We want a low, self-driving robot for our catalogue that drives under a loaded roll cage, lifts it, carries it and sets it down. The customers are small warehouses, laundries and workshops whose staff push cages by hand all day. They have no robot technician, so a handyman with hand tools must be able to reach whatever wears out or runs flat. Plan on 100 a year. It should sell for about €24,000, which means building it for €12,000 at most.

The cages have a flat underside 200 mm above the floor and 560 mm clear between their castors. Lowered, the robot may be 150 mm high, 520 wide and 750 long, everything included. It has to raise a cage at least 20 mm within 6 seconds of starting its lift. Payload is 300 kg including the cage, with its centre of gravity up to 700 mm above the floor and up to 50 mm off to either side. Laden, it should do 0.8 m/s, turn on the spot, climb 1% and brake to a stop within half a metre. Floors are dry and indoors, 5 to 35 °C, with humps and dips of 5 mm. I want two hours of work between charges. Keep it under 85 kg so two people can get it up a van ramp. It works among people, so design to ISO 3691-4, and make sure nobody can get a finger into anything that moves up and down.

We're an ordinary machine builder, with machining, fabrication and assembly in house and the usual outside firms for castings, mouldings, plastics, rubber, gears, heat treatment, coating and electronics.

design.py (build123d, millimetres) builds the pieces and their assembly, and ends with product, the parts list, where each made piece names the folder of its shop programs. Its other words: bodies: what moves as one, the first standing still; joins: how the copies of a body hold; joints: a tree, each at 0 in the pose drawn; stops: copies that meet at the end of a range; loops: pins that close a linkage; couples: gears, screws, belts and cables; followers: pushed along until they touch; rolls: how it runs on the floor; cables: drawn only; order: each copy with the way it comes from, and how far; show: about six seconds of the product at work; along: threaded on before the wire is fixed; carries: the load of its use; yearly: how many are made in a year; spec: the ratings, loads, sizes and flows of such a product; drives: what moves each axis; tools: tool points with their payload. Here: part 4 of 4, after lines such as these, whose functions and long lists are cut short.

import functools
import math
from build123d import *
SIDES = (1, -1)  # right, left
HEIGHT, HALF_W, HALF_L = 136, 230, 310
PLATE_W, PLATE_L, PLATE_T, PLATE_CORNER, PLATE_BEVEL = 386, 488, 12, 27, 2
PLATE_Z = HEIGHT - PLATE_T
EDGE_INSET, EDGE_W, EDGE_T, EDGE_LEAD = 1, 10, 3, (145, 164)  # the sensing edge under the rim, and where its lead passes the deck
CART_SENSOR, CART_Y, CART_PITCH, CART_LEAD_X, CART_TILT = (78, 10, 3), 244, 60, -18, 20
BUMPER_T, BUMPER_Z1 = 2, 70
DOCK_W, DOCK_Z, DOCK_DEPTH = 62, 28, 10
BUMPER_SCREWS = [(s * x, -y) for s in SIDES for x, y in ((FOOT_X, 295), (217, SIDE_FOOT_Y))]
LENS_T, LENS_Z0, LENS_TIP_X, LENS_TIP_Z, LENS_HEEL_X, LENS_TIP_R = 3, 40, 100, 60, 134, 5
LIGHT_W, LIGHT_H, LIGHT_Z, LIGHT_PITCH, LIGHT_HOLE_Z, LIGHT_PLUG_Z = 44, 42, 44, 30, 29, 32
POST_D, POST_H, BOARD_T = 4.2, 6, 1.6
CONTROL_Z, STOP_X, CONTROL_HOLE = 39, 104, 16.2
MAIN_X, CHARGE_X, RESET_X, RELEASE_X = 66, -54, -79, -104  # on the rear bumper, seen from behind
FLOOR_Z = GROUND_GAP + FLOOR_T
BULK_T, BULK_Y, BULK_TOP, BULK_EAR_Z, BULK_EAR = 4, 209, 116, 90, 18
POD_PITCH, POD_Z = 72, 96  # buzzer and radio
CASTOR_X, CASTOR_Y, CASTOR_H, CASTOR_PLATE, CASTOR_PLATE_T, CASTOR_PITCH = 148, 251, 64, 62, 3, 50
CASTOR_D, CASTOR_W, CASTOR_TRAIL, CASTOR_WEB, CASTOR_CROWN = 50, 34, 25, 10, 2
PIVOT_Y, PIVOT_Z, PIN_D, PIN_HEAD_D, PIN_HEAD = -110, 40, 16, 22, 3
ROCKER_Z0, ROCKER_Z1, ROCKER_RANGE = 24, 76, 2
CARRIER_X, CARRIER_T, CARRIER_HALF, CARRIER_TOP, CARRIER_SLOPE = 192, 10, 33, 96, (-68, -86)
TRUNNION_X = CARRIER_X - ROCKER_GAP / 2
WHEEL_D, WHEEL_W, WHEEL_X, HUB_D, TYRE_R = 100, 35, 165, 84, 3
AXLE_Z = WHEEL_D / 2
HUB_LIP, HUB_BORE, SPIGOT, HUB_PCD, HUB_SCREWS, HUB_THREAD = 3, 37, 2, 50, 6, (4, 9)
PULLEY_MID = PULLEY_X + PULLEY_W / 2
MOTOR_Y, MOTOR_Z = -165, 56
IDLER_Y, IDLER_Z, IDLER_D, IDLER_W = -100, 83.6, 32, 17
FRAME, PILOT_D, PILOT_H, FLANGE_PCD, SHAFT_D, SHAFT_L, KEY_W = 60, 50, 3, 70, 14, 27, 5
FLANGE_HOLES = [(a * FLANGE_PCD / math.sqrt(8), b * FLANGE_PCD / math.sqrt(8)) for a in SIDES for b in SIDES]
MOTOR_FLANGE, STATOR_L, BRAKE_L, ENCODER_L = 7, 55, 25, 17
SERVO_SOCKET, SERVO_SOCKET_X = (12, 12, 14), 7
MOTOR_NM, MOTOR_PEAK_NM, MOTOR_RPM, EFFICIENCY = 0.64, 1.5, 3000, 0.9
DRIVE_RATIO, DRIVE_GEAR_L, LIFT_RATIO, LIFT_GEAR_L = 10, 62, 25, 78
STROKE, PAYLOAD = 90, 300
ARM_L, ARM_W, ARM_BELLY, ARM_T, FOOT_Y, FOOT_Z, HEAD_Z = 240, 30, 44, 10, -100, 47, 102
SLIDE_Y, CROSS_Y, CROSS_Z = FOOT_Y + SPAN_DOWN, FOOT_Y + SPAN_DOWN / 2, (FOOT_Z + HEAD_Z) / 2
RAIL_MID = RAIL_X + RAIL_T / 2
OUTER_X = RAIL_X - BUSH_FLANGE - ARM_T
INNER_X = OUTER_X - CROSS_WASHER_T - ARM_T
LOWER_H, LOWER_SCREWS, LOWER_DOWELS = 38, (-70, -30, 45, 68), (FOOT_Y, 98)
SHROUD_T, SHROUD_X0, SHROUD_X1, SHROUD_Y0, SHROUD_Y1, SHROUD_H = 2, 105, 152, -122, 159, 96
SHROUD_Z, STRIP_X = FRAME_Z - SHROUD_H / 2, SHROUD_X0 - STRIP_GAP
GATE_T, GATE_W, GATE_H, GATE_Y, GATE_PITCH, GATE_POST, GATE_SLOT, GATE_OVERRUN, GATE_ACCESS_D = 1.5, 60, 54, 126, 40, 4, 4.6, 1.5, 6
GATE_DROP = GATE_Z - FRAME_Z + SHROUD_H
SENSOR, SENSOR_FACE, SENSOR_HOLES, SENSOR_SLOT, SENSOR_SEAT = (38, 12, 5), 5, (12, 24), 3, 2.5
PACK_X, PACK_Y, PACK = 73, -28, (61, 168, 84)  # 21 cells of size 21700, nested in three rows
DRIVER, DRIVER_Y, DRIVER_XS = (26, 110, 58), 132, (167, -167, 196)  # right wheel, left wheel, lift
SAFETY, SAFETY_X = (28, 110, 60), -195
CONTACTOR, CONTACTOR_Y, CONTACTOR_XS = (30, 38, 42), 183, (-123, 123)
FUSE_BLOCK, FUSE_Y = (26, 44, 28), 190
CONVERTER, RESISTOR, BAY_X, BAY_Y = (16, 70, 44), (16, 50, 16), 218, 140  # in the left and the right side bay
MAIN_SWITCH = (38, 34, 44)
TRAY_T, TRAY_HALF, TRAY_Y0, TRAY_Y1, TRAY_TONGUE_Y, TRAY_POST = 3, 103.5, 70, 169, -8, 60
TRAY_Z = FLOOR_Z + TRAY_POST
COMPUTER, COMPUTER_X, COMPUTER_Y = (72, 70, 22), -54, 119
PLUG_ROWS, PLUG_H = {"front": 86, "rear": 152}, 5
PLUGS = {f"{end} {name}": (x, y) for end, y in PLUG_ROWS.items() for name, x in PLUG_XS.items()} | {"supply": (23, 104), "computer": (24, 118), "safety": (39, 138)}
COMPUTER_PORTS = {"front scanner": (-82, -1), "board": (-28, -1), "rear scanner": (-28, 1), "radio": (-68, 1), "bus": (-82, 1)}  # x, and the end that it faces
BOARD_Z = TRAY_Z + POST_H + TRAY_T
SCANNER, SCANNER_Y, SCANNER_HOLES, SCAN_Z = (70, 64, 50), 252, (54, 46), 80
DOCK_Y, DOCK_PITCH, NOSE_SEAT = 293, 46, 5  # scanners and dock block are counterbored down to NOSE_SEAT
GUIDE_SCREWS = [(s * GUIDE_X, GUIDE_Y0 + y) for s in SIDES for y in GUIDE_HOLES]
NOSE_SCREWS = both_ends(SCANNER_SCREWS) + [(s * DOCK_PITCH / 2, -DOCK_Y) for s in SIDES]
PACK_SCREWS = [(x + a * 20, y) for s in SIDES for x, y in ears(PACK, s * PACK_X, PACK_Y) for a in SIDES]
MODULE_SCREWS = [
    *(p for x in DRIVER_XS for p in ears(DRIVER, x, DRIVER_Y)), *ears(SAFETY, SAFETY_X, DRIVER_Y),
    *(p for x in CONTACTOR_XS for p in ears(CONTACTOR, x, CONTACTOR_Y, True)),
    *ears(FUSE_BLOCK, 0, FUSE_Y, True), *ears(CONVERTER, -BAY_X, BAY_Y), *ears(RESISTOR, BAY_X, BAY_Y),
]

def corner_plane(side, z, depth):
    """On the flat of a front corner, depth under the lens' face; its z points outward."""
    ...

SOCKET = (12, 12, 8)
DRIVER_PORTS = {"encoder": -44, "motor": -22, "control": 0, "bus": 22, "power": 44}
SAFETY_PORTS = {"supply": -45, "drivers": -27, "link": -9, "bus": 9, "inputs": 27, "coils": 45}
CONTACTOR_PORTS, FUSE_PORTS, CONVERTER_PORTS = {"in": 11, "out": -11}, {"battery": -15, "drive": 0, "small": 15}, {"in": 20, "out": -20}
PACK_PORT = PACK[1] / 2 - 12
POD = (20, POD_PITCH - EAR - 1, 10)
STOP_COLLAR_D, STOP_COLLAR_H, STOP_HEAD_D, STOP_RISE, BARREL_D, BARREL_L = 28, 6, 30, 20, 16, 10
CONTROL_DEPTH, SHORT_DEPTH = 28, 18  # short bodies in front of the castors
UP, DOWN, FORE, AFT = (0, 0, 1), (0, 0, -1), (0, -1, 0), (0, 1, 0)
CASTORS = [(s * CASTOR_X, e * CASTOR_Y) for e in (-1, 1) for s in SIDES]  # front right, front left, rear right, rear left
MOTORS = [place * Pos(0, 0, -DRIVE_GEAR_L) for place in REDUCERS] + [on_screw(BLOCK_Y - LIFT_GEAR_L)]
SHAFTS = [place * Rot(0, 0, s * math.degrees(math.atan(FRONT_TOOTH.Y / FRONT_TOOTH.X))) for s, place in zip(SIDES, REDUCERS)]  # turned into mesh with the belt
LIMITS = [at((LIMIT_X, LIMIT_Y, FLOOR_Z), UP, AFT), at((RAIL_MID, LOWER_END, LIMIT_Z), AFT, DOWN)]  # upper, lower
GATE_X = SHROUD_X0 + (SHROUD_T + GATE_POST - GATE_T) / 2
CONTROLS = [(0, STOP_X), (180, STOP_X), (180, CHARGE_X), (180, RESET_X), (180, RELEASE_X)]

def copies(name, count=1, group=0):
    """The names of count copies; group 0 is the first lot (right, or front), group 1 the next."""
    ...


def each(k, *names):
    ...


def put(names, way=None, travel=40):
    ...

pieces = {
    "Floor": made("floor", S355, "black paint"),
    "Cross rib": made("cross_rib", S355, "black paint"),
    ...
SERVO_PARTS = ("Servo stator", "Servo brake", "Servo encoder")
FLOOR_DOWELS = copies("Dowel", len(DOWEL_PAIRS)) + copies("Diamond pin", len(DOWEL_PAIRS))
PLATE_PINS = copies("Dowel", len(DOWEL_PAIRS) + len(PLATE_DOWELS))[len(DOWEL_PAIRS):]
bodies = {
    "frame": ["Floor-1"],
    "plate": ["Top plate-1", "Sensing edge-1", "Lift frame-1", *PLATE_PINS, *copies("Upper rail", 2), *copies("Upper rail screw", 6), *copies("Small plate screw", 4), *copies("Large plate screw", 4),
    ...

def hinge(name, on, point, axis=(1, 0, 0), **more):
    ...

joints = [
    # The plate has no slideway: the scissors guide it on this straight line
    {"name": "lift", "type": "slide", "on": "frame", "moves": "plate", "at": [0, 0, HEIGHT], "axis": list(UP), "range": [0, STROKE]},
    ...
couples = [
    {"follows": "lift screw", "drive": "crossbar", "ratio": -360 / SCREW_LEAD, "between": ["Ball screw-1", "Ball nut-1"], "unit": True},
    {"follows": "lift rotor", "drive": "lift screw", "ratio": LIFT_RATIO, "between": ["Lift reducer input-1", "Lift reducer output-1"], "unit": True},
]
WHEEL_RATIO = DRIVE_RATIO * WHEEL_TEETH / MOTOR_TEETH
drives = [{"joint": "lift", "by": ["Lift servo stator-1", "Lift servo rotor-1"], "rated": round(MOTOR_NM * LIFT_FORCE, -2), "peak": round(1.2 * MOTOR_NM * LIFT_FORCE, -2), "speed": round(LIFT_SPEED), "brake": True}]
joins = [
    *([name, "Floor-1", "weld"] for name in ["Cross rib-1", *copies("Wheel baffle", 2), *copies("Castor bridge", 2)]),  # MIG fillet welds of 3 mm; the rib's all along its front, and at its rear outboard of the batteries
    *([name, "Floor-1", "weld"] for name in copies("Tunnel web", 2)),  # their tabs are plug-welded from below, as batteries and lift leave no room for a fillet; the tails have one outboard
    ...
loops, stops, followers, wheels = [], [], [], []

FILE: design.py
for k, (s, side) in enumerate(zip(SIDES, ("right", "left"))):
    rocker, wheel, pulley, rotor_body, outer, inner, roller_body, idler, gate_body = (f"{side} {name}" for name in ("rocker", "wheel", "pulley", "rotor", "outer arm", "inner arm", "upper roller", "tension roller", "gate"))
    bushes, clips = copies("Arm bush", 3, k), copies("Circlip", 2, k) + each(k, "Cross circlip")
    bodies |= {
        rocker: [*each(k, "Rocker cheek", "Motor carrier", "Rocker pin", "Axle", "Axle collar", "Bearing spacer", "Axle nut", "Belt", "Belt guard", "Drive reducer housing", *SERVO_PARTS),
                 *each(k, "Castor seat", "Castor plate", "Tension roller hub", "Tension roller screw"), *copies("Rocker yoke", 2, k), *copies("Castor screw", 4, k),
                 *copies("Wheel bearing inner ring", 2, k), *copies("Drive reducer screw", 4, k), *copies("Servo screw", 4, k), *copies("Guard post", 2, k), *copies("Guard screw", 2, k)],
        wheel: [*each(k, "Wheel hub", "Tyre", "Wheel pulley"), *copies("Wheel bearing outer ring", 2, k), *copies("Hub screw", HUB_SCREWS, k)],
        pulley: each(k, "Motor pulley", "Pulley set screw", "Drive reducer output"),
        rotor_body: each(k, "Servo rotor", "Drive reducer input"),
        outer: [*each(k, "Outer arm", "Cross pin", "Cross shim", "Cross circlip", "Follower stud", "Follower washer", "Follower nut"), *copies("Cross washer", 2, k), bushes[0]],
        inner: [*each(k, "Inner arm", "Cross bush"), *bushes[1:]],
        roller_body: each(k, "Follower roller"),
        idler: each(k, "Tension roller"),
        gate_body: each(k, "Shroud gate"),
    }
    joints += [
        hinge(rocker, "frame", (s * TRUNNION_X, PIVOT_Y, PIVOT_Z), range=[-ROCKER_RANGE, ROCKER_RANGE], holds_by="load"),  # tyre and castor stay on the floor over a crest or dip of 6 mm
        hinge(wheel, rocker, (s * (WHEEL_X + WHEEL_W / 2), 0, AXLE_Z)),
        hinge(pulley, rocker, (s * CARRIER_X, MOTOR_Y, MOTOR_Z)),
        hinge(rotor_body, rocker, (s * (CARRIER_X - DRIVE_GEAR_L), MOTOR_Y, MOTOR_Z)),
        hinge(outer, "frame", (s * (OUTER_X + ARM_T / 2), FOOT_Y, FOOT_Z)),
        hinge(inner, outer, (s * (INNER_X + ARM_T / 2), CROSS_Y, CROSS_Z)),
        hinge(roller_body, outer, (s * RAIL_MID, SLIDE_Y, HEAD_Z)),
        hinge(idler, rocker, (s * PULLEY_MID, IDLER_Y, IDLER_Z)),
        {"name": gate_body, "type": "slide", "on": "plate", "moves": gate_body, "at": [s * GATE_X, GATE_Y, SHROUD_Z], "axis": list(UP), "range": [-GATE_DROP, GATE_OVERRUN]},
    ]
    followers.append({"joint": gate_body, "between": [f"Shroud gate-{k + 1}", "Crossbar-1"], "toward": -1})
    loops += [
        {"between": [inner, "plate"], "at": [s * (INNER_X + ARM_T / 2), FOOT_Y, HEAD_Z], "axis": [1, 0, 0]},
        {"between": [inner, "crossbar"], "at": [s * (INNER_X + ARM_T / 2), SLIDE_Y, FOOT_Z], "axis": [1, 0, 0]},
        {"between": ["plate", roller_body], "type": "slot", "at": [s * RAIL_MID, SLIDE_Y, HEAD_Z], "axis": [1, 0, 0], "along": list(AFT)},
    ]
    stops += [
        *({"joint": "lift", "at": 0, "between": [f"Upper rail-{k + 1}", name]} for name in copies("Landing pad", 2, k)),
        {"joint": rocker, "at": -ROCKER_RANGE, "between": [f"Rocker cheek-{k + 1}", f"Rocker buffer-{2 * k + 1}"]},
        {"joint": rocker, "at": ROCKER_RANGE, "between": [f"Motor carrier-{k + 1}", f"Rocker buffer-{2 * k + 2}"]},
        *({"joint": gate_body, "at": end, "between": [f"Shroud gate-{k + 1}", f"Gate post-{2 * k + 1}"]} for end in (-GATE_DROP, GATE_OVERRUN)),
    ]
    couples += [
        {"follows": pulley, "drive": wheel, "between": each(k, "Motor pulley", "Wheel pulley"), "belt": f"Belt-{k + 1}"},
        {"follows": rotor_body, "drive": pulley, "ratio": DRIVE_RATIO, "between": each(k, "Drive reducer input", "Drive reducer output"), "unit": True},
    ]
    drives.append({"joint": wheel, "by": each(k, "Servo stator", "Servo rotor"), "rated": round(MOTOR_NM * WHEEL_RATIO * EFFICIENCY, 1), "peak": round(MOTOR_PEAK_NM * WHEEL_RATIO * EFFICIENCY), "speed": round(MOTOR_RPM * 6 / WHEEL_RATIO), "brake": True})
    wheels.append([wheel, f"Tyre-{k + 1}"])
    joins += [
        *([tie, plate, "weld"] for tie in copies("Rocker yoke", 2, k) for plate in each(k, "Rocker cheek", "Motor carrier")),  # MIG fillet welds of 4 mm
        [*each(k, "Castor seat", "Motor carrier"), "weld"],  # fillets on both sides of the carrier and across its step
        *([name, "Lift frame-1", "weld"] for name in each(k, "Shroud", "Shroud wall")), [*each(k, "Shroud wall", "Shroud"), "weld"],  # TIG stitches, ground flush on the corners
        *([name, f"Shroud wall-{k + 1}", "press"] for name in copies("Gate post", 2, k)),
        *([*each(k, a, b), "press"] for a, b in (("Rocker pin", "Motor carrier"), ("Axle", "Rocker cheek"), ("Foot pin", "Lower rail"), ("Cross pin", "Outer arm"), ("Cross bush", "Inner arm"), ("Head pin", "Upper rail"))),
        [*each(k, "Tyre", "Wheel hub"), "overmould"],  # on a knurl and a bonding primer
        *([name, f"Lower rail-{k + 1}", "glue"] for name in copies("Landing pad", 2, k)),
        *([name, f"Wheel hub-{k + 1}", "press"] for name in copies("Wheel bearing outer ring", 2, k)),
        *([name, f"Pivot block-{k + 1}", "press"] for name in copies("Pivot bush", 2, k)),
        *([name, f"{'Inner' if n else 'Outer'} arm-{k + 1}", "press"] for n, name in enumerate(bushes)),
        *([clip, pin, "snap"] for clip, pin in zip(clips, each(k, "Foot pin", "Head pin", "Cross pin"))),
    ]

for k, ((x, y), name) in enumerate(zip(CASTORS, ("front right", "front left", "rear right", "rear left"))):
    bodies |= {f"{name} swivel": each(k, "Castor fork"), f"{name} castor": each(k, "Castor wheels")}
    joints += [hinge(f"{name} swivel", ("right rocker", "left rocker", "frame", "frame")[k], (x, y, CASTOR_H - 7), UP), hinge(f"{name} castor", f"{name} swivel", (x, y + CASTOR_TRAIL, CASTOR_D / 2))]
    wheels.append([f"{name} castor", f"Castor wheels-{k + 1}"])


def along(names, *moves):
    """Several straight moves, from the place outward."""
    return {**put(names), "path": [list(move) for move in moves]}


def reducer_parts(k, prefix):
    return each(k, *(f"{prefix} reducer {part}" for part in ("housing", "input", "output")))


def servo_steps(k, back, travel=40):
    parts = each(k, *SERVO_PARTS, "Servo rotor") if k < 2 else [f"Lift servo {part}-1" for part in ("stator", "brake", "encoder", "rotor")]
    return [put(parts, back, travel), put(copies("Servo screw", 4, k), back, 110)]


def castor_steps(k):
    return [put(each(k, "Castor plate", "Castor fork", "Castor wheels"), DOWN, 80), put(copies("Castor screw", 4, k), DOWN, 70)]


def rocker_steps(k, s):
    """The rocker is built aside and set on its dowels. Its gearmotor is screwed tight before the belt goes on."""
    out, inn = (s, 0, 0), (-s, 0, 0)
    bearing = lambda n: put(each(2 * k + n, "Wheel bearing inner ring", "Wheel bearing outer ring"), out, 50)
    return [
        {"group": f"pivot {k}", "steps": [put(each(k, "Pivot block")), put(f"Pivot bush-{2 * k + 1}", out), put(f"Pivot bush-{2 * k + 2}", inn)]},
        {"group": f"wheel {k}", "steps": [put(each(k, "Wheel hub")), put(each(k, "Tyre"), out, 50), bearing(0), put(each(k, "Bearing spacer"), out), bearing(1)]},  # the tyre comes moulded on its hub
        {"group": f"gearmotor {k}", "steps": [put(reducer_parts(k, "Drive")), *servo_steps(k, inn)]},
        {"group": f"rocker {k}", "steps": [
            put(each(k, "Motor carrier")), *(put(name, inn) for name in copies("Rocker yoke", 2, k)), put(each(k, "Rocker cheek"), inn), put(each(k, "Castor seat"), UP),
            put(f"@pivot {k}", DOWN, 50), put(each(k, "Rocker pin"), out, 60),
            put(each(k, "Axle"), inn, 70), put(each(k, "Axle collar"), out, 60), put(f"@wheel {k}", out, 60), put(each(k, "Axle nut"), out),
            put(each(k, "Wheel pulley"), out), put(copies("Hub screw", HUB_SCREWS, k), out),
            put(f"@gearmotor {k}", inn, 60), put(copies("Drive reducer screw", 4, k), out),
            put(each(k, "Motor pulley"), out), put(each(k, "Pulley set screw"), [round(v, 4) for v in Plane(SHAFTS[k]).y_dir]),
            {"put": each(k, "Belt"), "in_place": "wound"},  # it is 3.5 mm slack without the roller, and slides over the pulleys from the side
            put(each(k, "Tension roller hub", "Tension roller"), UP), put(each(k, "Tension roller screw"), out),
            put(copies("Guard post", 2, k), out), put(each(k, "Belt guard"), out), put(copies("Guard screw", 2, k), out), *castor_steps(k),
        ]},
        put(f"@rocker {k}", UP, 130), put(copies("Pivot block screw", 2, k), UP, 110),
    ]


def scissor_steps(k, s):
    """The lower rail goes on the floor; the scissor is built aside, and slid onto the foot pin from inboard."""
    out, inn = (s, 0, 0), (-s, 0, 0)
    bushes, washers, shims, clips = copies("Arm bush", 3, k), *(copies(name, 2, k) for name in ("Cross washer", "Shim", "Circlip"))
    limit = [put("Lower limit sensor-1", AFT), put(copies("Limit sensor screw", 2, 1), AFT)] if s > 0 else []
    return [
        {"group": f"lower rail {k}", "steps": [put(each(k, "Lower rail")), put(each(k, "Foot pin"), out), put(copies("Landing pad", 2, k), UP), *limit]},
        put(f"@lower rail {k}", UP, 120), put(copies("Lower rail screw", len(LOWER_SCREWS), k), UP, 110),
        {"group": f"inner arm {k}", "steps": [put(each(k, "Inner arm")), put([bushes[1], *each(k, "Cross bush")], out), put(bushes[2], inn)]},
        {"group": f"upper rail {k}", "steps": [put(each(k, "Upper rail")), put(each(k, "Head pin"), out, 50), put(each(k, "Pin spacer"), inn)]},
        {"group": f"scissor {k}", "steps": [
            put(each(k, "Outer arm")), put(bushes[0], out), put(each(k, "Cross pin"), out),
            put(each(k, "Follower stud", "Follower roller"), out), put(each(k, "Follower washer"), inn), put(each(k, "Follower nut"), inn),
            put(washers[0], inn), put(f"@inner arm {k}", inn), put(washers[1], inn), put(each(k, "Cross shim"), inn), put(each(k, "Cross circlip"), inn),
            put(f"@upper rail {k}", out), put(shims[1], inn), put(clips[1], inn),
        ]},
        along(f"@scissor {k}", (-s * 17, 0, 0), (0, 0, 120)), put(shims[0], inn, 20), put(clips[0], inn, 20),
    ]


def screw_steps():
    """The lift's drive is lined up by its one block, and set down between the scissors onto dowels and carriages."""
    bearing = lambda n, way: put(each(n, "Thrust bearing inner ring", "Thrust bearing outer ring"), way, 100)
    upper, lower = ([name for name, (_, y) in zip(copies("Lift reducer screw", 4), FLANGE_HOLES) if a * y > 0] for a in SIDES)
    return [
        {"group": "block", "steps": [put("Bearing block-1"), bearing(0, AFT), bearing(1, FORE), put("Lift buffer-1", AFT)]},
        {"group": "lift screw", "steps": [
            put("Crossbar-1"), put(["Ball screw-1", "Ball nut-1"], AFT, 190), put(copies("Ball nut screw", 6), AFT),
            put("@block", FORE, 70), put("Thrust nut-1", FORE, 70), put("Screw key-1", UP), put("Coupling-1", FORE, 60),
            put(reducer_parts(0, "Lift"), FORE), along(upper, (0, 22, 0), (0, 0, 20)), put(lower, AFT, 103), put(copies("Coupling set screw", 2), UP),
        ]},
        along("@lift screw", (0, 0, 26), (0, 28, 0), (0, 0, 100)), put(copies("Bearing block screw", 4) + copies("Carriage screw", 8), UP, 90),
        *(put(each(k, "Slide pin"), (s, 0, 0)) for k, s in enumerate(SIDES)), put(copies("Slide pin screw", 2), UP, 70),
        *servo_steps(2, FORE, 260),
    ]


def shroud_steps(k, s):
    """The box is welded to the lift frame; gate and screws go in through its open bottom."""
    way_in = (s * 10, 0, 0), (0, 0, -SHROUD_H)
    return [
        {"group": f"shroud wall {k}", "steps": [put(each(k, "Shroud wall")), put(copies("Gate post", 2, k), (-s, 0, 0), 10)]},
        put(each(k, "Shroud"), DOWN), put(f"@shroud wall {k}", DOWN, SHROUD_H + 10), along(each(k, "Shroud gate"), *way_in), along(copies("Gate screw", 2, k), *way_in),
    ]


def bumper_group(k, end):
    way = 1 - 2 * k
    ahead, behind, nuts = (0, -way, 0), (0, way, 0), copies("Panel nut", len(CONTROLS) + 1)
    steps = [put(f"{end} bumper-1"), put(each(k, "Nose lid"), UP)]
    for n, (s, lens) in enumerate(zip(SIDES, ("Right lens", "Left lens"))):
        out, inn, corner = (way * s, -way, 0), (-way * s, way, 0), 2 * k + n
        steps += [
            put(f"Lens nut-{2 * corner + 1}", behind, 10), put(f"Lens nut-{2 * corner + 2}", (-way * s, 0, 0), 10),
            put(copies("Light post", 2, corner), out, 20), put(each(corner, "Light board"), inn, 20), put(copies("Light screw", 2, corner), inn, 20),
            put(each(k, lens), out), put(f"Lens screw-{2 * corner + 1}", ahead), put(f"Lens screw-{2 * corner + 2}", (way * s, 0, 0)),
        ]
    steps += [put(each(k, "Stop button body", "Stop button head"), ahead), put(nuts[k], behind)]
    if k:
        steps += [put(["Charge socket-1", "Reset button-1", "Release switch-1"], ahead), put(nuts[2:-1], behind), put("Main switch-1", behind), put(nuts[-1], ahead)]
    return {"group": f"{end} nose", "steps": steps}


# Only the rear castors are screwed from below, while the chassis is still bare; all that follows is fitted with it upright.
order = [
    put("Floor-1"), put("Cross rib-1", UP), put(copies("Tunnel web", 2) + copies("Wheel baffle", 2) + copies("Castor bridge", 2), UP, 110),
    *castor_steps(2), *castor_steps(3),
    put([*FLOOR_DOWELS, *copies("Rocker buffer", 4), "Upper limit sensor-1", *copies("Guide rail", 2)], UP, 110),
    put(copies("Limit sensor screw", 2) + copies("Guide rail screw", len(GUIDE_SCREWS)), UP), put(copies("Guide carriage", 2), AFT, 100),
    *(step for k, s in enumerate(SIDES) for step in scissor_steps(k, s)),
    *screw_steps(),
    *(step for k, s in enumerate(SIDES) for step in rocker_steps(k, s)),
    put([*copies("Battery pack", 2), *copies("Servo driver", 3), "Safety controller-1", *copies("Contactor", 2), "Fuse block-1", "Converter-1", "Precharge resistor-1", *copies("Tray post", 2)], UP, 120),
    put(copies("Module screw", len(PACK_SCREWS + MODULE_SCREWS)), UP, 110),
    {"group": "tray", "steps": [put("Tray-1"), put(copies("Computer nut", 2), DOWN, 10)]},
    put("@tray", UP, 50), put([*copies("Tray front screw", 2), *copies("Tray rear screw", 2), *copies("Board post", 4), "Computer-1", "Cable duct-1"], UP),
    put(["Interface board-1", *copies("Computer screw", 2), *copies("Duct screw", 2)], UP), put(copies("Board screw", 4), UP),
    *(step for k, (pod, way) in enumerate((("Buzzer-1", FORE), ("Radio-1", AFT))) for step in (
        {"group": f"bulkhead {k}", "steps": [
            put(each(k, "Bulkhead")), put(copies("Grommet", 4, k), way, 60), put(pod, way, 70), put(copies("Pod screw", 2, k), way, 70),
            put(each(k, "Cart sensor"), UP), put(copies("Cart sensor screw", 2, k), UP), *[put(copies("Wire saddle", 2), FORE)] * k,
        ]},
        put(f"@bulkhead {k}", UP, 110), put(copies("Bulkhead screw", 4, k), UP, 115),
        put(each(k, "Scanner"), way, 100),
    )),
    put("Dock block-1", FORE), put(copies("Nose screw", len(NOSE_SCREWS)), UP, 115),
    bumper_group(0, "Front"), put("@Front nose", FORE, 100), bumper_group(1, "Rear"), put("@Rear nose", AFT, 100), put(copies("Bumper screw", 2 * len(BUMPER_SCREWS)), UP, 115),
    put([*copies("Deck strip", 2), "Hatch-1"], UP), put(copies("Strip screw", 4) + copies("Hatch screw", 4), UP),
    *(step for k, (s, side) in enumerate(zip(SIDES, ("Right", "Left"))) for step in (put(f"{side} side panel-1", (s, 0, 0)), put(copies("Panel screw", 4, k), (s, 0, 0)))),
    put(copies("Lip screw", 6) + copies("End cap", 2), UP), put(copies("Cap screw", 8), UP),
    {"group": "lift frame", "steps": [put("Lift frame-1"), *(step for k, s in enumerate(SIDES) for step in shroud_steps(k, s))]},
    put("@lift frame", UP, 110), put(copies("Upper rail screw", 6), UP),
    {"group": "plate", "steps": [put("Top plate-1"), put([*PLATE_PINS, "Sensing edge-1"], DOWN)]},
    put("@plate", UP), put(copies("Small plate screw", 4) + copies("Large plate screw", 4), UP),
]


# A port is the place where a lead leaves its plug, and the way that it leaves.

def on_top(size, x, y):
    return (x, y, FLOOR_Z + size[2] + SOCKET[2]), UP


def at_driver(name, port, dx=0, dy=0):
    return on_top(DRIVER, DRIVER_XS[("right", "left", "lift").index(name)] + dx, DRIVER_Y + DRIVER_PORTS[port] + dy)


def at_safety(port, dx=0, dy=0):
    return on_top(SAFETY, SAFETY_X + dx, DRIVER_Y + SAFETY_PORTS[port] + dy)


def at_contactor(n, port, dx=0, dy=0):
    if port == "coil":
        return (CONTACTOR_XS[n - 1], CONTACTOR_Y - CONTACTOR[0] / 3, FLOOR_Z + CONTACTOR[2]), UP
    return on_top(CONTACTOR, CONTACTOR_XS[n - 1] + CONTACTOR_PORTS[port] + dx, CONTACTOR_Y + dy)


def at_fuses(port, dx=0, dy=0):
    return on_top(FUSE_BLOCK, FUSE_PORTS[port] + dx, FUSE_Y + dy)


def at_converter(port, dy=0):
    return on_top(CONVERTER, -BAY_X, BAY_Y + CONVERTER_PORTS[port] + dy)


def at_pack(side):
    return (side * PACK_X, PACK_Y + PACK_PORT + SOCKET[1] / 2, FLOOR_Z + PACK[2] + SOCKET[2] / 2), AFT


def at_board(plug):
    return (*PLUGS[plug], BOARD_Z + BOARD_T + PLUG_H), UP


def at_computer(port):
    x, end = COMPUTER_PORTS[port]
    return (x, COMPUTER_Y + end * (COMPUTER[1] / 2 + 3), TRAY_Z + TRAY_T + COMPUTER[2] / 2), (0, end, 0)


def at_servo(name, port):
    """The wheels' leads leave inboard, the lift's to the rear."""
    plane, way = Plane(MOTORS[("right", "left", "lift").index(name)]), 1 if name == "lift" else -1
    x, back = {"motor": (-SERVO_SOCKET_X, BRAKE_L / 2), "encoder": (SERVO_SOCKET_X, BRAKE_L + ENCODER_L / 2)}[port]
    return plane.from_local_coords((x, (FRAME + SERVO_SOCKET[1]) / 2, way * SERVO_SOCKET[2] / 2 - STATOR_L - back)), plane.z_dir * way


def at_limit(k):
    plane = Plane(LIMITS[k])
    return plane.from_local_coords((SENSOR[0] - SENSOR_FACE, 0, SENSOR[2] / 2)), plane.x_dir

def in_nose(end, name, shift=(0, 0, 0)):
    face, e = LENS_T - HALF_L, 1 if end == "front" else -1
    point, (u, v, w) = {
        "stop": ((STOP_X, face + (BARREL_L + SHORT_DEPTH) / 2, CONTROL_Z + 5.5), UP),
        "release": ((RELEASE_X, face + (BARREL_L + SHORT_DEPTH) / 2, CONTROL_Z + 7), UP),
        "reset": ((RESET_X, face + CONTROL_DEPTH, CONTROL_Z), AFT),
        "charge": ((CHARGE_X, face + CONTROL_DEPTH, CONTROL_Z), AFT),
        "main": ((MAIN_X, face + BUMPER_T + MAIN_SWITCH[2], CONTROL_Z), AFT),
        "dock": ((0, -DOCK_Y, DOCK_Z - 1), UP),
        "scanner": ((-SCANNER[0] / 2 - 8, 10 - SCANNER_Y, FLOOR_Z + SCANNER[2] - 12), (-1, 0, 0)),
        "cart sensor": ((CART_LEAD_X, -CART_Y, BULK_TOP), DOWN),
        "pod": ((POD[1] / 2, 2 - BULK_Y - POD[2], POD_Z), (1, 0, 0)),
        **{f"{side} light": (corner_plane(e * s, LIGHT_PLUG_Z, LENS_T + 4).origin, DOWN) for s, side in zip(SIDES, ("right", "left"))},
    }[name]
    x, y, z = Vector(point) + shift
    return (e * x, e * y, z), (e * u, e * v, w)


def cable(d, finish, start, *corners, carried=None):
    """From the port start round the corners to the last, which is a port too; it is bent to a little over three diameters.
    carried: a body, and how many of the first bends move with it."""
    radius, ends = 3 * d + 1, [(Vector(point), Vector(way)) for point, way in (start, corners[-1])]
    first, last = ([point, point + way * radius] for point, way in ends)
    points = [*first, *map(Vector, corners[:-1]), *last[::-1]]
    ways = [(b - a).normalized() for a, b in zip(points, points[1:])]
    body, bends = carried or ("frame", 0)
    through = [(body, points[0], ways[0])]
    for k, (corner, before, after) in enumerate(zip(points[1:], ways, ways[1:])):
        lead = radius * math.tan(math.radians(before.get_angle(after)) / 2)
        for point, way in ((corner - before * lead, before), (corner + after * lead, after)):
            if (point - through[-1][1]).length > 1:
                through.append((body if k < bends else "frame", point, way))
    through = [row for row in through if (row[1] - points[-1]).length > 1] + [("frame", points[-1], ways[-1])]
    return {"d": d, "finish": finish, "through": [[on, [round(v, 1) for v in point], [round(v, 3) for v in way]] for on, point, way in through]}


def from_light(end, side):
    """Its port, and the corners round the castor and up the bulkhead to the outer grommet."""
    s, e = 1 if side == "right" else -1, -1 if end == "front" else 1
    return [in_nose(end, f"{side} light"), *((s * x, e * y, z) for x, y, z in ((222, 256, 19), (215, 215, 50), (208, 215, 95), (100, 216, 96)))]


# The sensing edge's lead hangs in a loop behind the left scissor, whose bottom rises by half the stroke.
EDGE_Z = PLATE_Z - EDGE_T / 2
EDGE_PORT = (EDGE_INSET + EDGE_W - PLATE_W / 2, EDGE_LEAD[1], EDGE_Z), (1, 0, 0)
EDGE_LOOP = [(x, EDGE_LEAD[1], z) for x, z in ((-EDGE_LEAD[0], EDGE_Z), (-EDGE_LEAD[0], 20), (CONTACTOR_XS[0], 20), (CONTACTOR_XS[0], 96))]

# Rails
#   Battery, 25.2 V, 27 Ah: two packs of 30 A, each with its own fuse, and each through its own pole of the main switch to the fuse block. Behind that:
#     Drive, 40 A breaker: through contactors 1 and 2 in series to the three drivers (each 12 A rated, 30 A peak); twin leads of 4 mm2, whose minus is not cut.
#       Contactor 1 closes first and fills the drivers with 1.3 A through the precharge resistor, which lies across contactor 2; that closes 0.5 s later.
#     Logic, 7.5 A breaker: to the converter and the release switch.
#     Charge, 10 A breaker and diode: from the dock block and the charge socket.
#   Logic, 24 V 5 A, of which 3.3 A are drawn; no stop cuts it. From the converter:
#     to the safety controller, and on to the contactors' coils and to the drivers' logic, which feeds encoders, brakes and limit sensors;
#     to the interface board (3 A fuse), and on to computer, scanners, cart sensors, lights and buzzer. The board makes its own 5 V; the computer feeds the radio.
# Loads and inputs
#   Each servo: motor and 24 V brake on one lead from its driver's motor and safe brake outputs, encoder on a second.
#   CAN bus: computer, safety controller, left, right and lift driver. On it the safety controller reports buttons, reset, sensing edge, scanners and faults to the computer.
#   Each driver's control lead from the safety controller: logic supply, both channels of safe torque off and safe brake, quick stop, brake release, and the encoder's signal back;
#     the lift's has jog up as well. Quick stop and jog override the bus.
#   The safety controller's outputs, 19 of 20: safe torque off 2, safe brake 2, quick stop and brake release, once for both wheels and once for the lift; jog up; 2 coils; 4 field lines.
#     Two of its four test outputs feed the stop buttons. Its inputs, 13 of 16: stop buttons 2, scanners 4, sensing edge 2, mirror contacts 2, release switch 2, reset.
#   Stop buttons (2 NC each), scanners (2 OSSD and 4 field inputs each) and reset button: to the interface board, and through its safety link to the safety controller.
#   Sensing edge: to the safety controller. Limit sensors: to the lift's driver. Cart sensors: inputs of the board; lights and buzzer: its switched outputs.
#   Scanner data: Ethernet to the computer. Board to computer: RS-232.
# Stops
#   The wheels' drivers are set to 0.8 m/s at most.
#   The safety controller picks the scanners' field from wheel speed, direction and lift height: empty, laden, slow, or creeping at 0.1 m/s under a cart or to the dock.
#   A scanner's trip sets quick stop, and the drivers ramp the wheels down at 1 m/s2; at standstill torque goes off and the brakes close. The robot starts again by itself when the field is clear.
#   A stop button or a fault does the same, then drops both contactors, one with each channel, until reset is pressed. Their mirror contacts are watched.
#   The sensing edge sets the lift's quick stop, and then jog up until the plate is at the top; if the encoder shows it still sinking, torque goes off and the brake closes.
#   The release switch works whatever is tripped, and with flat packs from the charge socket. Held to the left, it frees the wheels' brakes, so that the robot can be pushed;
#   held to the right, it frees the lift's, and the load sinks slowly against the driver's dynamic brake.
# The harness is tied to cross rib, tray and saddles. The ties are not drawn, and each twin lead is one cable
POWER, MOTOR_LEAD, SIGNAL, DATA = "red rubber", "orange rubber", "black rubber", "grey rubber"
cables = [
    # Battery, drive rail and charging
    cable(7, POWER, at_pack(1), (58, 89, 112), (-63, 179, 112), (-63, 199, 97), (-59, 224, 96), in_nose("rear", "main", (-12, 0, 6))),
    cable(7, POWER, at_pack(-1), (-97, 180, 112), (-92, 217, 86), in_nose("rear", "main", (12, 0, 6))),
    cable(7, POWER, in_nose("rear", "main", (0, 0, -6)), (-69, 226, 93), (-59, 190, 87), at_fuses("battery")),
    cable(7, POWER, at_fuses("drive"), (-70, 159, 99), at_contactor(1, "in")),
    cable(7, POWER, at_contactor(1, "out"), (-106, 170, 88), (-84, 170, 83), (-12, 189, 87), (112, 185, 91), at_contactor(2, "in")),
    cable(3, POWER, at_contactor(2, "in", 4, 4), (207, 181, 88), on_top(RESISTOR, BAY_X, BAY_Y)),
    cable(6, POWER, at_contactor(2, "out", 3, -3), (127, 172, 97), (145, 176, 101), at_driver("right", "power")),
    cable(6, POWER, at_contactor(2, "out", -3), (68, 178, 85), (-19, 172, 105), at_driver("left", "power")),
    cable(6, POWER, at_contactor(2, "out", 3, 3), (136, 199, 90), (175, 195, 101), at_driver("lift", "power")),
    cable(5, POWER, in_nose("front", "dock"), (45, -284, 53), (69, -194, 96), (81, -120, 113), (94, 150, 113), (119, 192, 77), at_fuses("small", 3, -3)),
    cable(4, POWER, in_nose("rear", "charge"), (63, 213, 96), (63, 194, 96), at_fuses("small", 3, 3)),
    # Logic rail and brake release
    cable(4, POWER, at_fuses("small", -3, 3), (-31, 199, 71), (-200, 189, 83), at_converter("in")),
    cable(4, POWER, at_converter("out", 3), (-196, 142, 93), (-150, 178, 91), (-30, 139, 113), at_board("supply")),
    cable(4, POWER, at_converter("out", -3), (-206, 101, 97), at_safety("supply")),
    cable(3, POWER, at_fuses("small", -3, -3), (60, 177, 111), (74, 235, 75), in_nose("rear", "release", (0, 2, 0))),
    cable(3, SIGNAL, in_nose("rear", "release", (0, -2, 0)), (80, 261, 66), (64, 210, 92), (46, 192, 92), (-189, 191, 101), at_safety("inputs", -3)),
    # Safety circuit
    cable(6, DATA, at_board("safety"), (-74, 197, 112), (-149, 186, 107), (-163, 184, 106), at_safety("link", -3)),
    cable(3, SIGNAL, at_safety("coils", 3, -3), (-180, 189, 104), at_contactor(1, "coil")),
    cable(3, SIGNAL, at_safety("coils", -3, 3), (-69, 182, 95), (64, 173, 83), at_contactor(2, "coil")),
    cable(5, SIGNAL, at_safety("drivers", 3, 3), (-198, 122, 114), (-162, 199, 107), (206, 200, 103), at_driver("right", "control")),
    cable(5, SIGNAL, at_safety("drivers", 0, -3), (-176, 113, 114), at_driver("left", "control")),
    cable(5, SIGNAL, at_safety("drivers", -3, 3), (-159, 181, 104), (-7, 182, 101), (175, 191, 95), (199, 188, 97), at_driver("lift", "control", 3)),
    cable(3, SIGNAL, at_limit(0), (122, 165, 18), (133, 165, 42), (143, 166, 73), (188, 173, 108), at_driver("lift", "control", -3, -3)),
    cable(3, SIGNAL, at_limit(1), (142, 136, 26), (145, 153, 21), (149, 167, 19), (152, 163, 83), (171, 167, 90), at_driver("lift", "control", -3, 3)),
    cable(3, SIGNAL, EDGE_PORT, *EDGE_LOOP, (-163, 168, 87), (-181, 163, 94), at_safety("inputs", 3), carried=("plate", 2)),
    # Computer
    cable(4, DATA, at_board("computer"), (19, 107, 109), (-13, 68, 109), at_computer("board")),
    cable(4, DATA, at_computer("bus"), (-124, 200, 83), (-180, 187, 98), at_safety("bus", -3, 3)),
    cable(4, DATA, at_safety("bus", 0, -3), (-175, 146, 97), at_driver("left", "bus", 3)),
    cable(4, DATA, at_driver("left", "bus", -3), (-153, 180, 108), (-87, 163, 105), (159, 176, 106), at_driver("right", "bus", -3)),
    cable(4, DATA, at_driver("right", "bus", 3), at_driver("lift", "bus", 3)),
    cable(4, DATA, in_nose("front", "scanner", (0, 3, 0)), (-93, -210, 96), (-82, 47, 113), at_computer("front scanner")),
    cable(4, DATA, in_nose("rear", "scanner", (0, 3, 0)), (67, 210, 92), (44, 181, 78), at_computer("rear scanner")),
    cable(3, DATA, in_nose("rear", "pod"), (-54, 217, 95), at_computer("radio")),
    # Servos: through the rib's arch, the duct and a saddle; the wheels' leads hang free between motor and duct
    cable(7, MOTOR_LEAD, at_servo("right", "motor"), (-4, -148, 95), (-1, 166, 100), (44, 172, 99), (178, 194, 107), (207, 122, 113), at_driver("right", "motor"), carried=("right rocker", 2)),
    cable(4, SIGNAL, at_servo("right", "encoder"), (8, -109, 95), (8, 167, 100), (44, 157, 107), (159, 181, 75), (159, 127, 95), at_driver("right", "encoder"), carried=("right rocker", 1)),
    cable(7, MOTOR_LEAD, at_servo("left", "motor"), (-7, -113, 85), (-5, 135, 91), (1, 187, 95), (-169, 186, 101), (-209, 130, 109), at_driver("left", "motor"), carried=("left rocker", 1)),
    cable(4, SIGNAL, at_servo("left", "encoder"), (-8, -132, 91), (-7, 176, 98), (-157, 178, 96), at_driver("left", "encoder"), carried=("left rocker", 1)),
    cable(7, MOTOR_LEAD, at_servo("lift", "motor"), (5, -28, 88), (5, 137, 88), (16, 158, 98), (152, 184, 101), (173, 184, 107), at_driver("lift", "motor")),
    cable(4, SIGNAL, at_servo("lift", "encoder"), (3, -52, 94), (3, 163, 94), (161, 186, 95), (174, 161, 106), at_driver("lift", "encoder")),
    # Noses
    cable(4, SIGNAL, in_nose("front", "stop"), (91, -255, 67), (96, -172, 105), at_board("front stop")),
    cable(5, SIGNAL, in_nose("front", "scanner", (0, -3, 0)), (-99, -211, 89), (-93, -125, 112), at_board("front scanner")),
    cable(3, SIGNAL, in_nose("front", "cart sensor"), (-57, -210, 95), (-84, -124, 106), (14, 49, 106), at_board("front cart sensor")),
    cable(3, SIGNAL, in_nose("front", "pod"), (93, -217, 96), (64, 43, 112), at_board("front signal")),
    cable(3, SIGNAL, *from_light("front", "right"), (100, -43, 112), at_board("front right light")),
    cable(3, SIGNAL, *from_light("front", "left"), (-100, -136, 106), (18, 73, 106), at_board("front left light")),
    cable(4, SIGNAL, in_nose("rear", "stop"), (-88, 259, 66), (-103, 194, 95), (-54, 202, 78), (81, 187, 115), at_board("rear stop")),
    cable(5, SIGNAL, in_nose("rear", "scanner", (0, -3, 0)), (97, 208, 93), (68, 166, 114), at_board("rear scanner")),
    cable(3, SIGNAL, in_nose("rear", "cart sensor"), (61, 208, 95), (35, 160, 113), at_board("rear cart sensor")),
    cable(3, SIGNAL, in_nose("rear", "reset"), (103, 187, 106), (84, 161, 115), at_board("rear signal")),
    cable(3, SIGNAL, *from_light("rear", "right"), (95, 199, 100), (75, 167, 112), at_board("rear right light")),
    cable(3, SIGNAL, *from_light("rear", "left"), (-97, 184, 89), (7, 152, 107), at_board("rear left light")),
]

product = {
    "name": "Low cart-lifting mobile robot",
    "yearly": 100,
    "pieces": pieces,
    "bodies": bodies,
    "joins": joins,
    "joints": joints,
    "loops": loops,
    "stops": stops,
    "followers": followers,
    "couples": couples,
    "drives": drives,
    "rolls": {"along": list(FORE), "wheels": wheels},
    "tools": [{"on": "Top plate-1", "at": [0, 0, HEIGHT], "payload_kg": PAYLOAD}],
    "carries": [{"on": ["Top plate-1"], "newtons": round(PAYLOAD * 9.81)}],
    "cables": cables,
    "order": order,
    "show": [
        {"move": {"roll": -400}, "seconds": 1.3},
        {"light": True, "seconds": 0.3},
        {"move": {"lift": STROKE}, "seconds": 1.6},
        {"move": {"roll": 400}, "seconds": 1.8},
        {"move": {"lift": 0}, "seconds": 1.4},
    ],
    "spec": {"size": [2 * HALF_W, None, HEIGHT], "grams": 70000, "volts": 25.2},
}
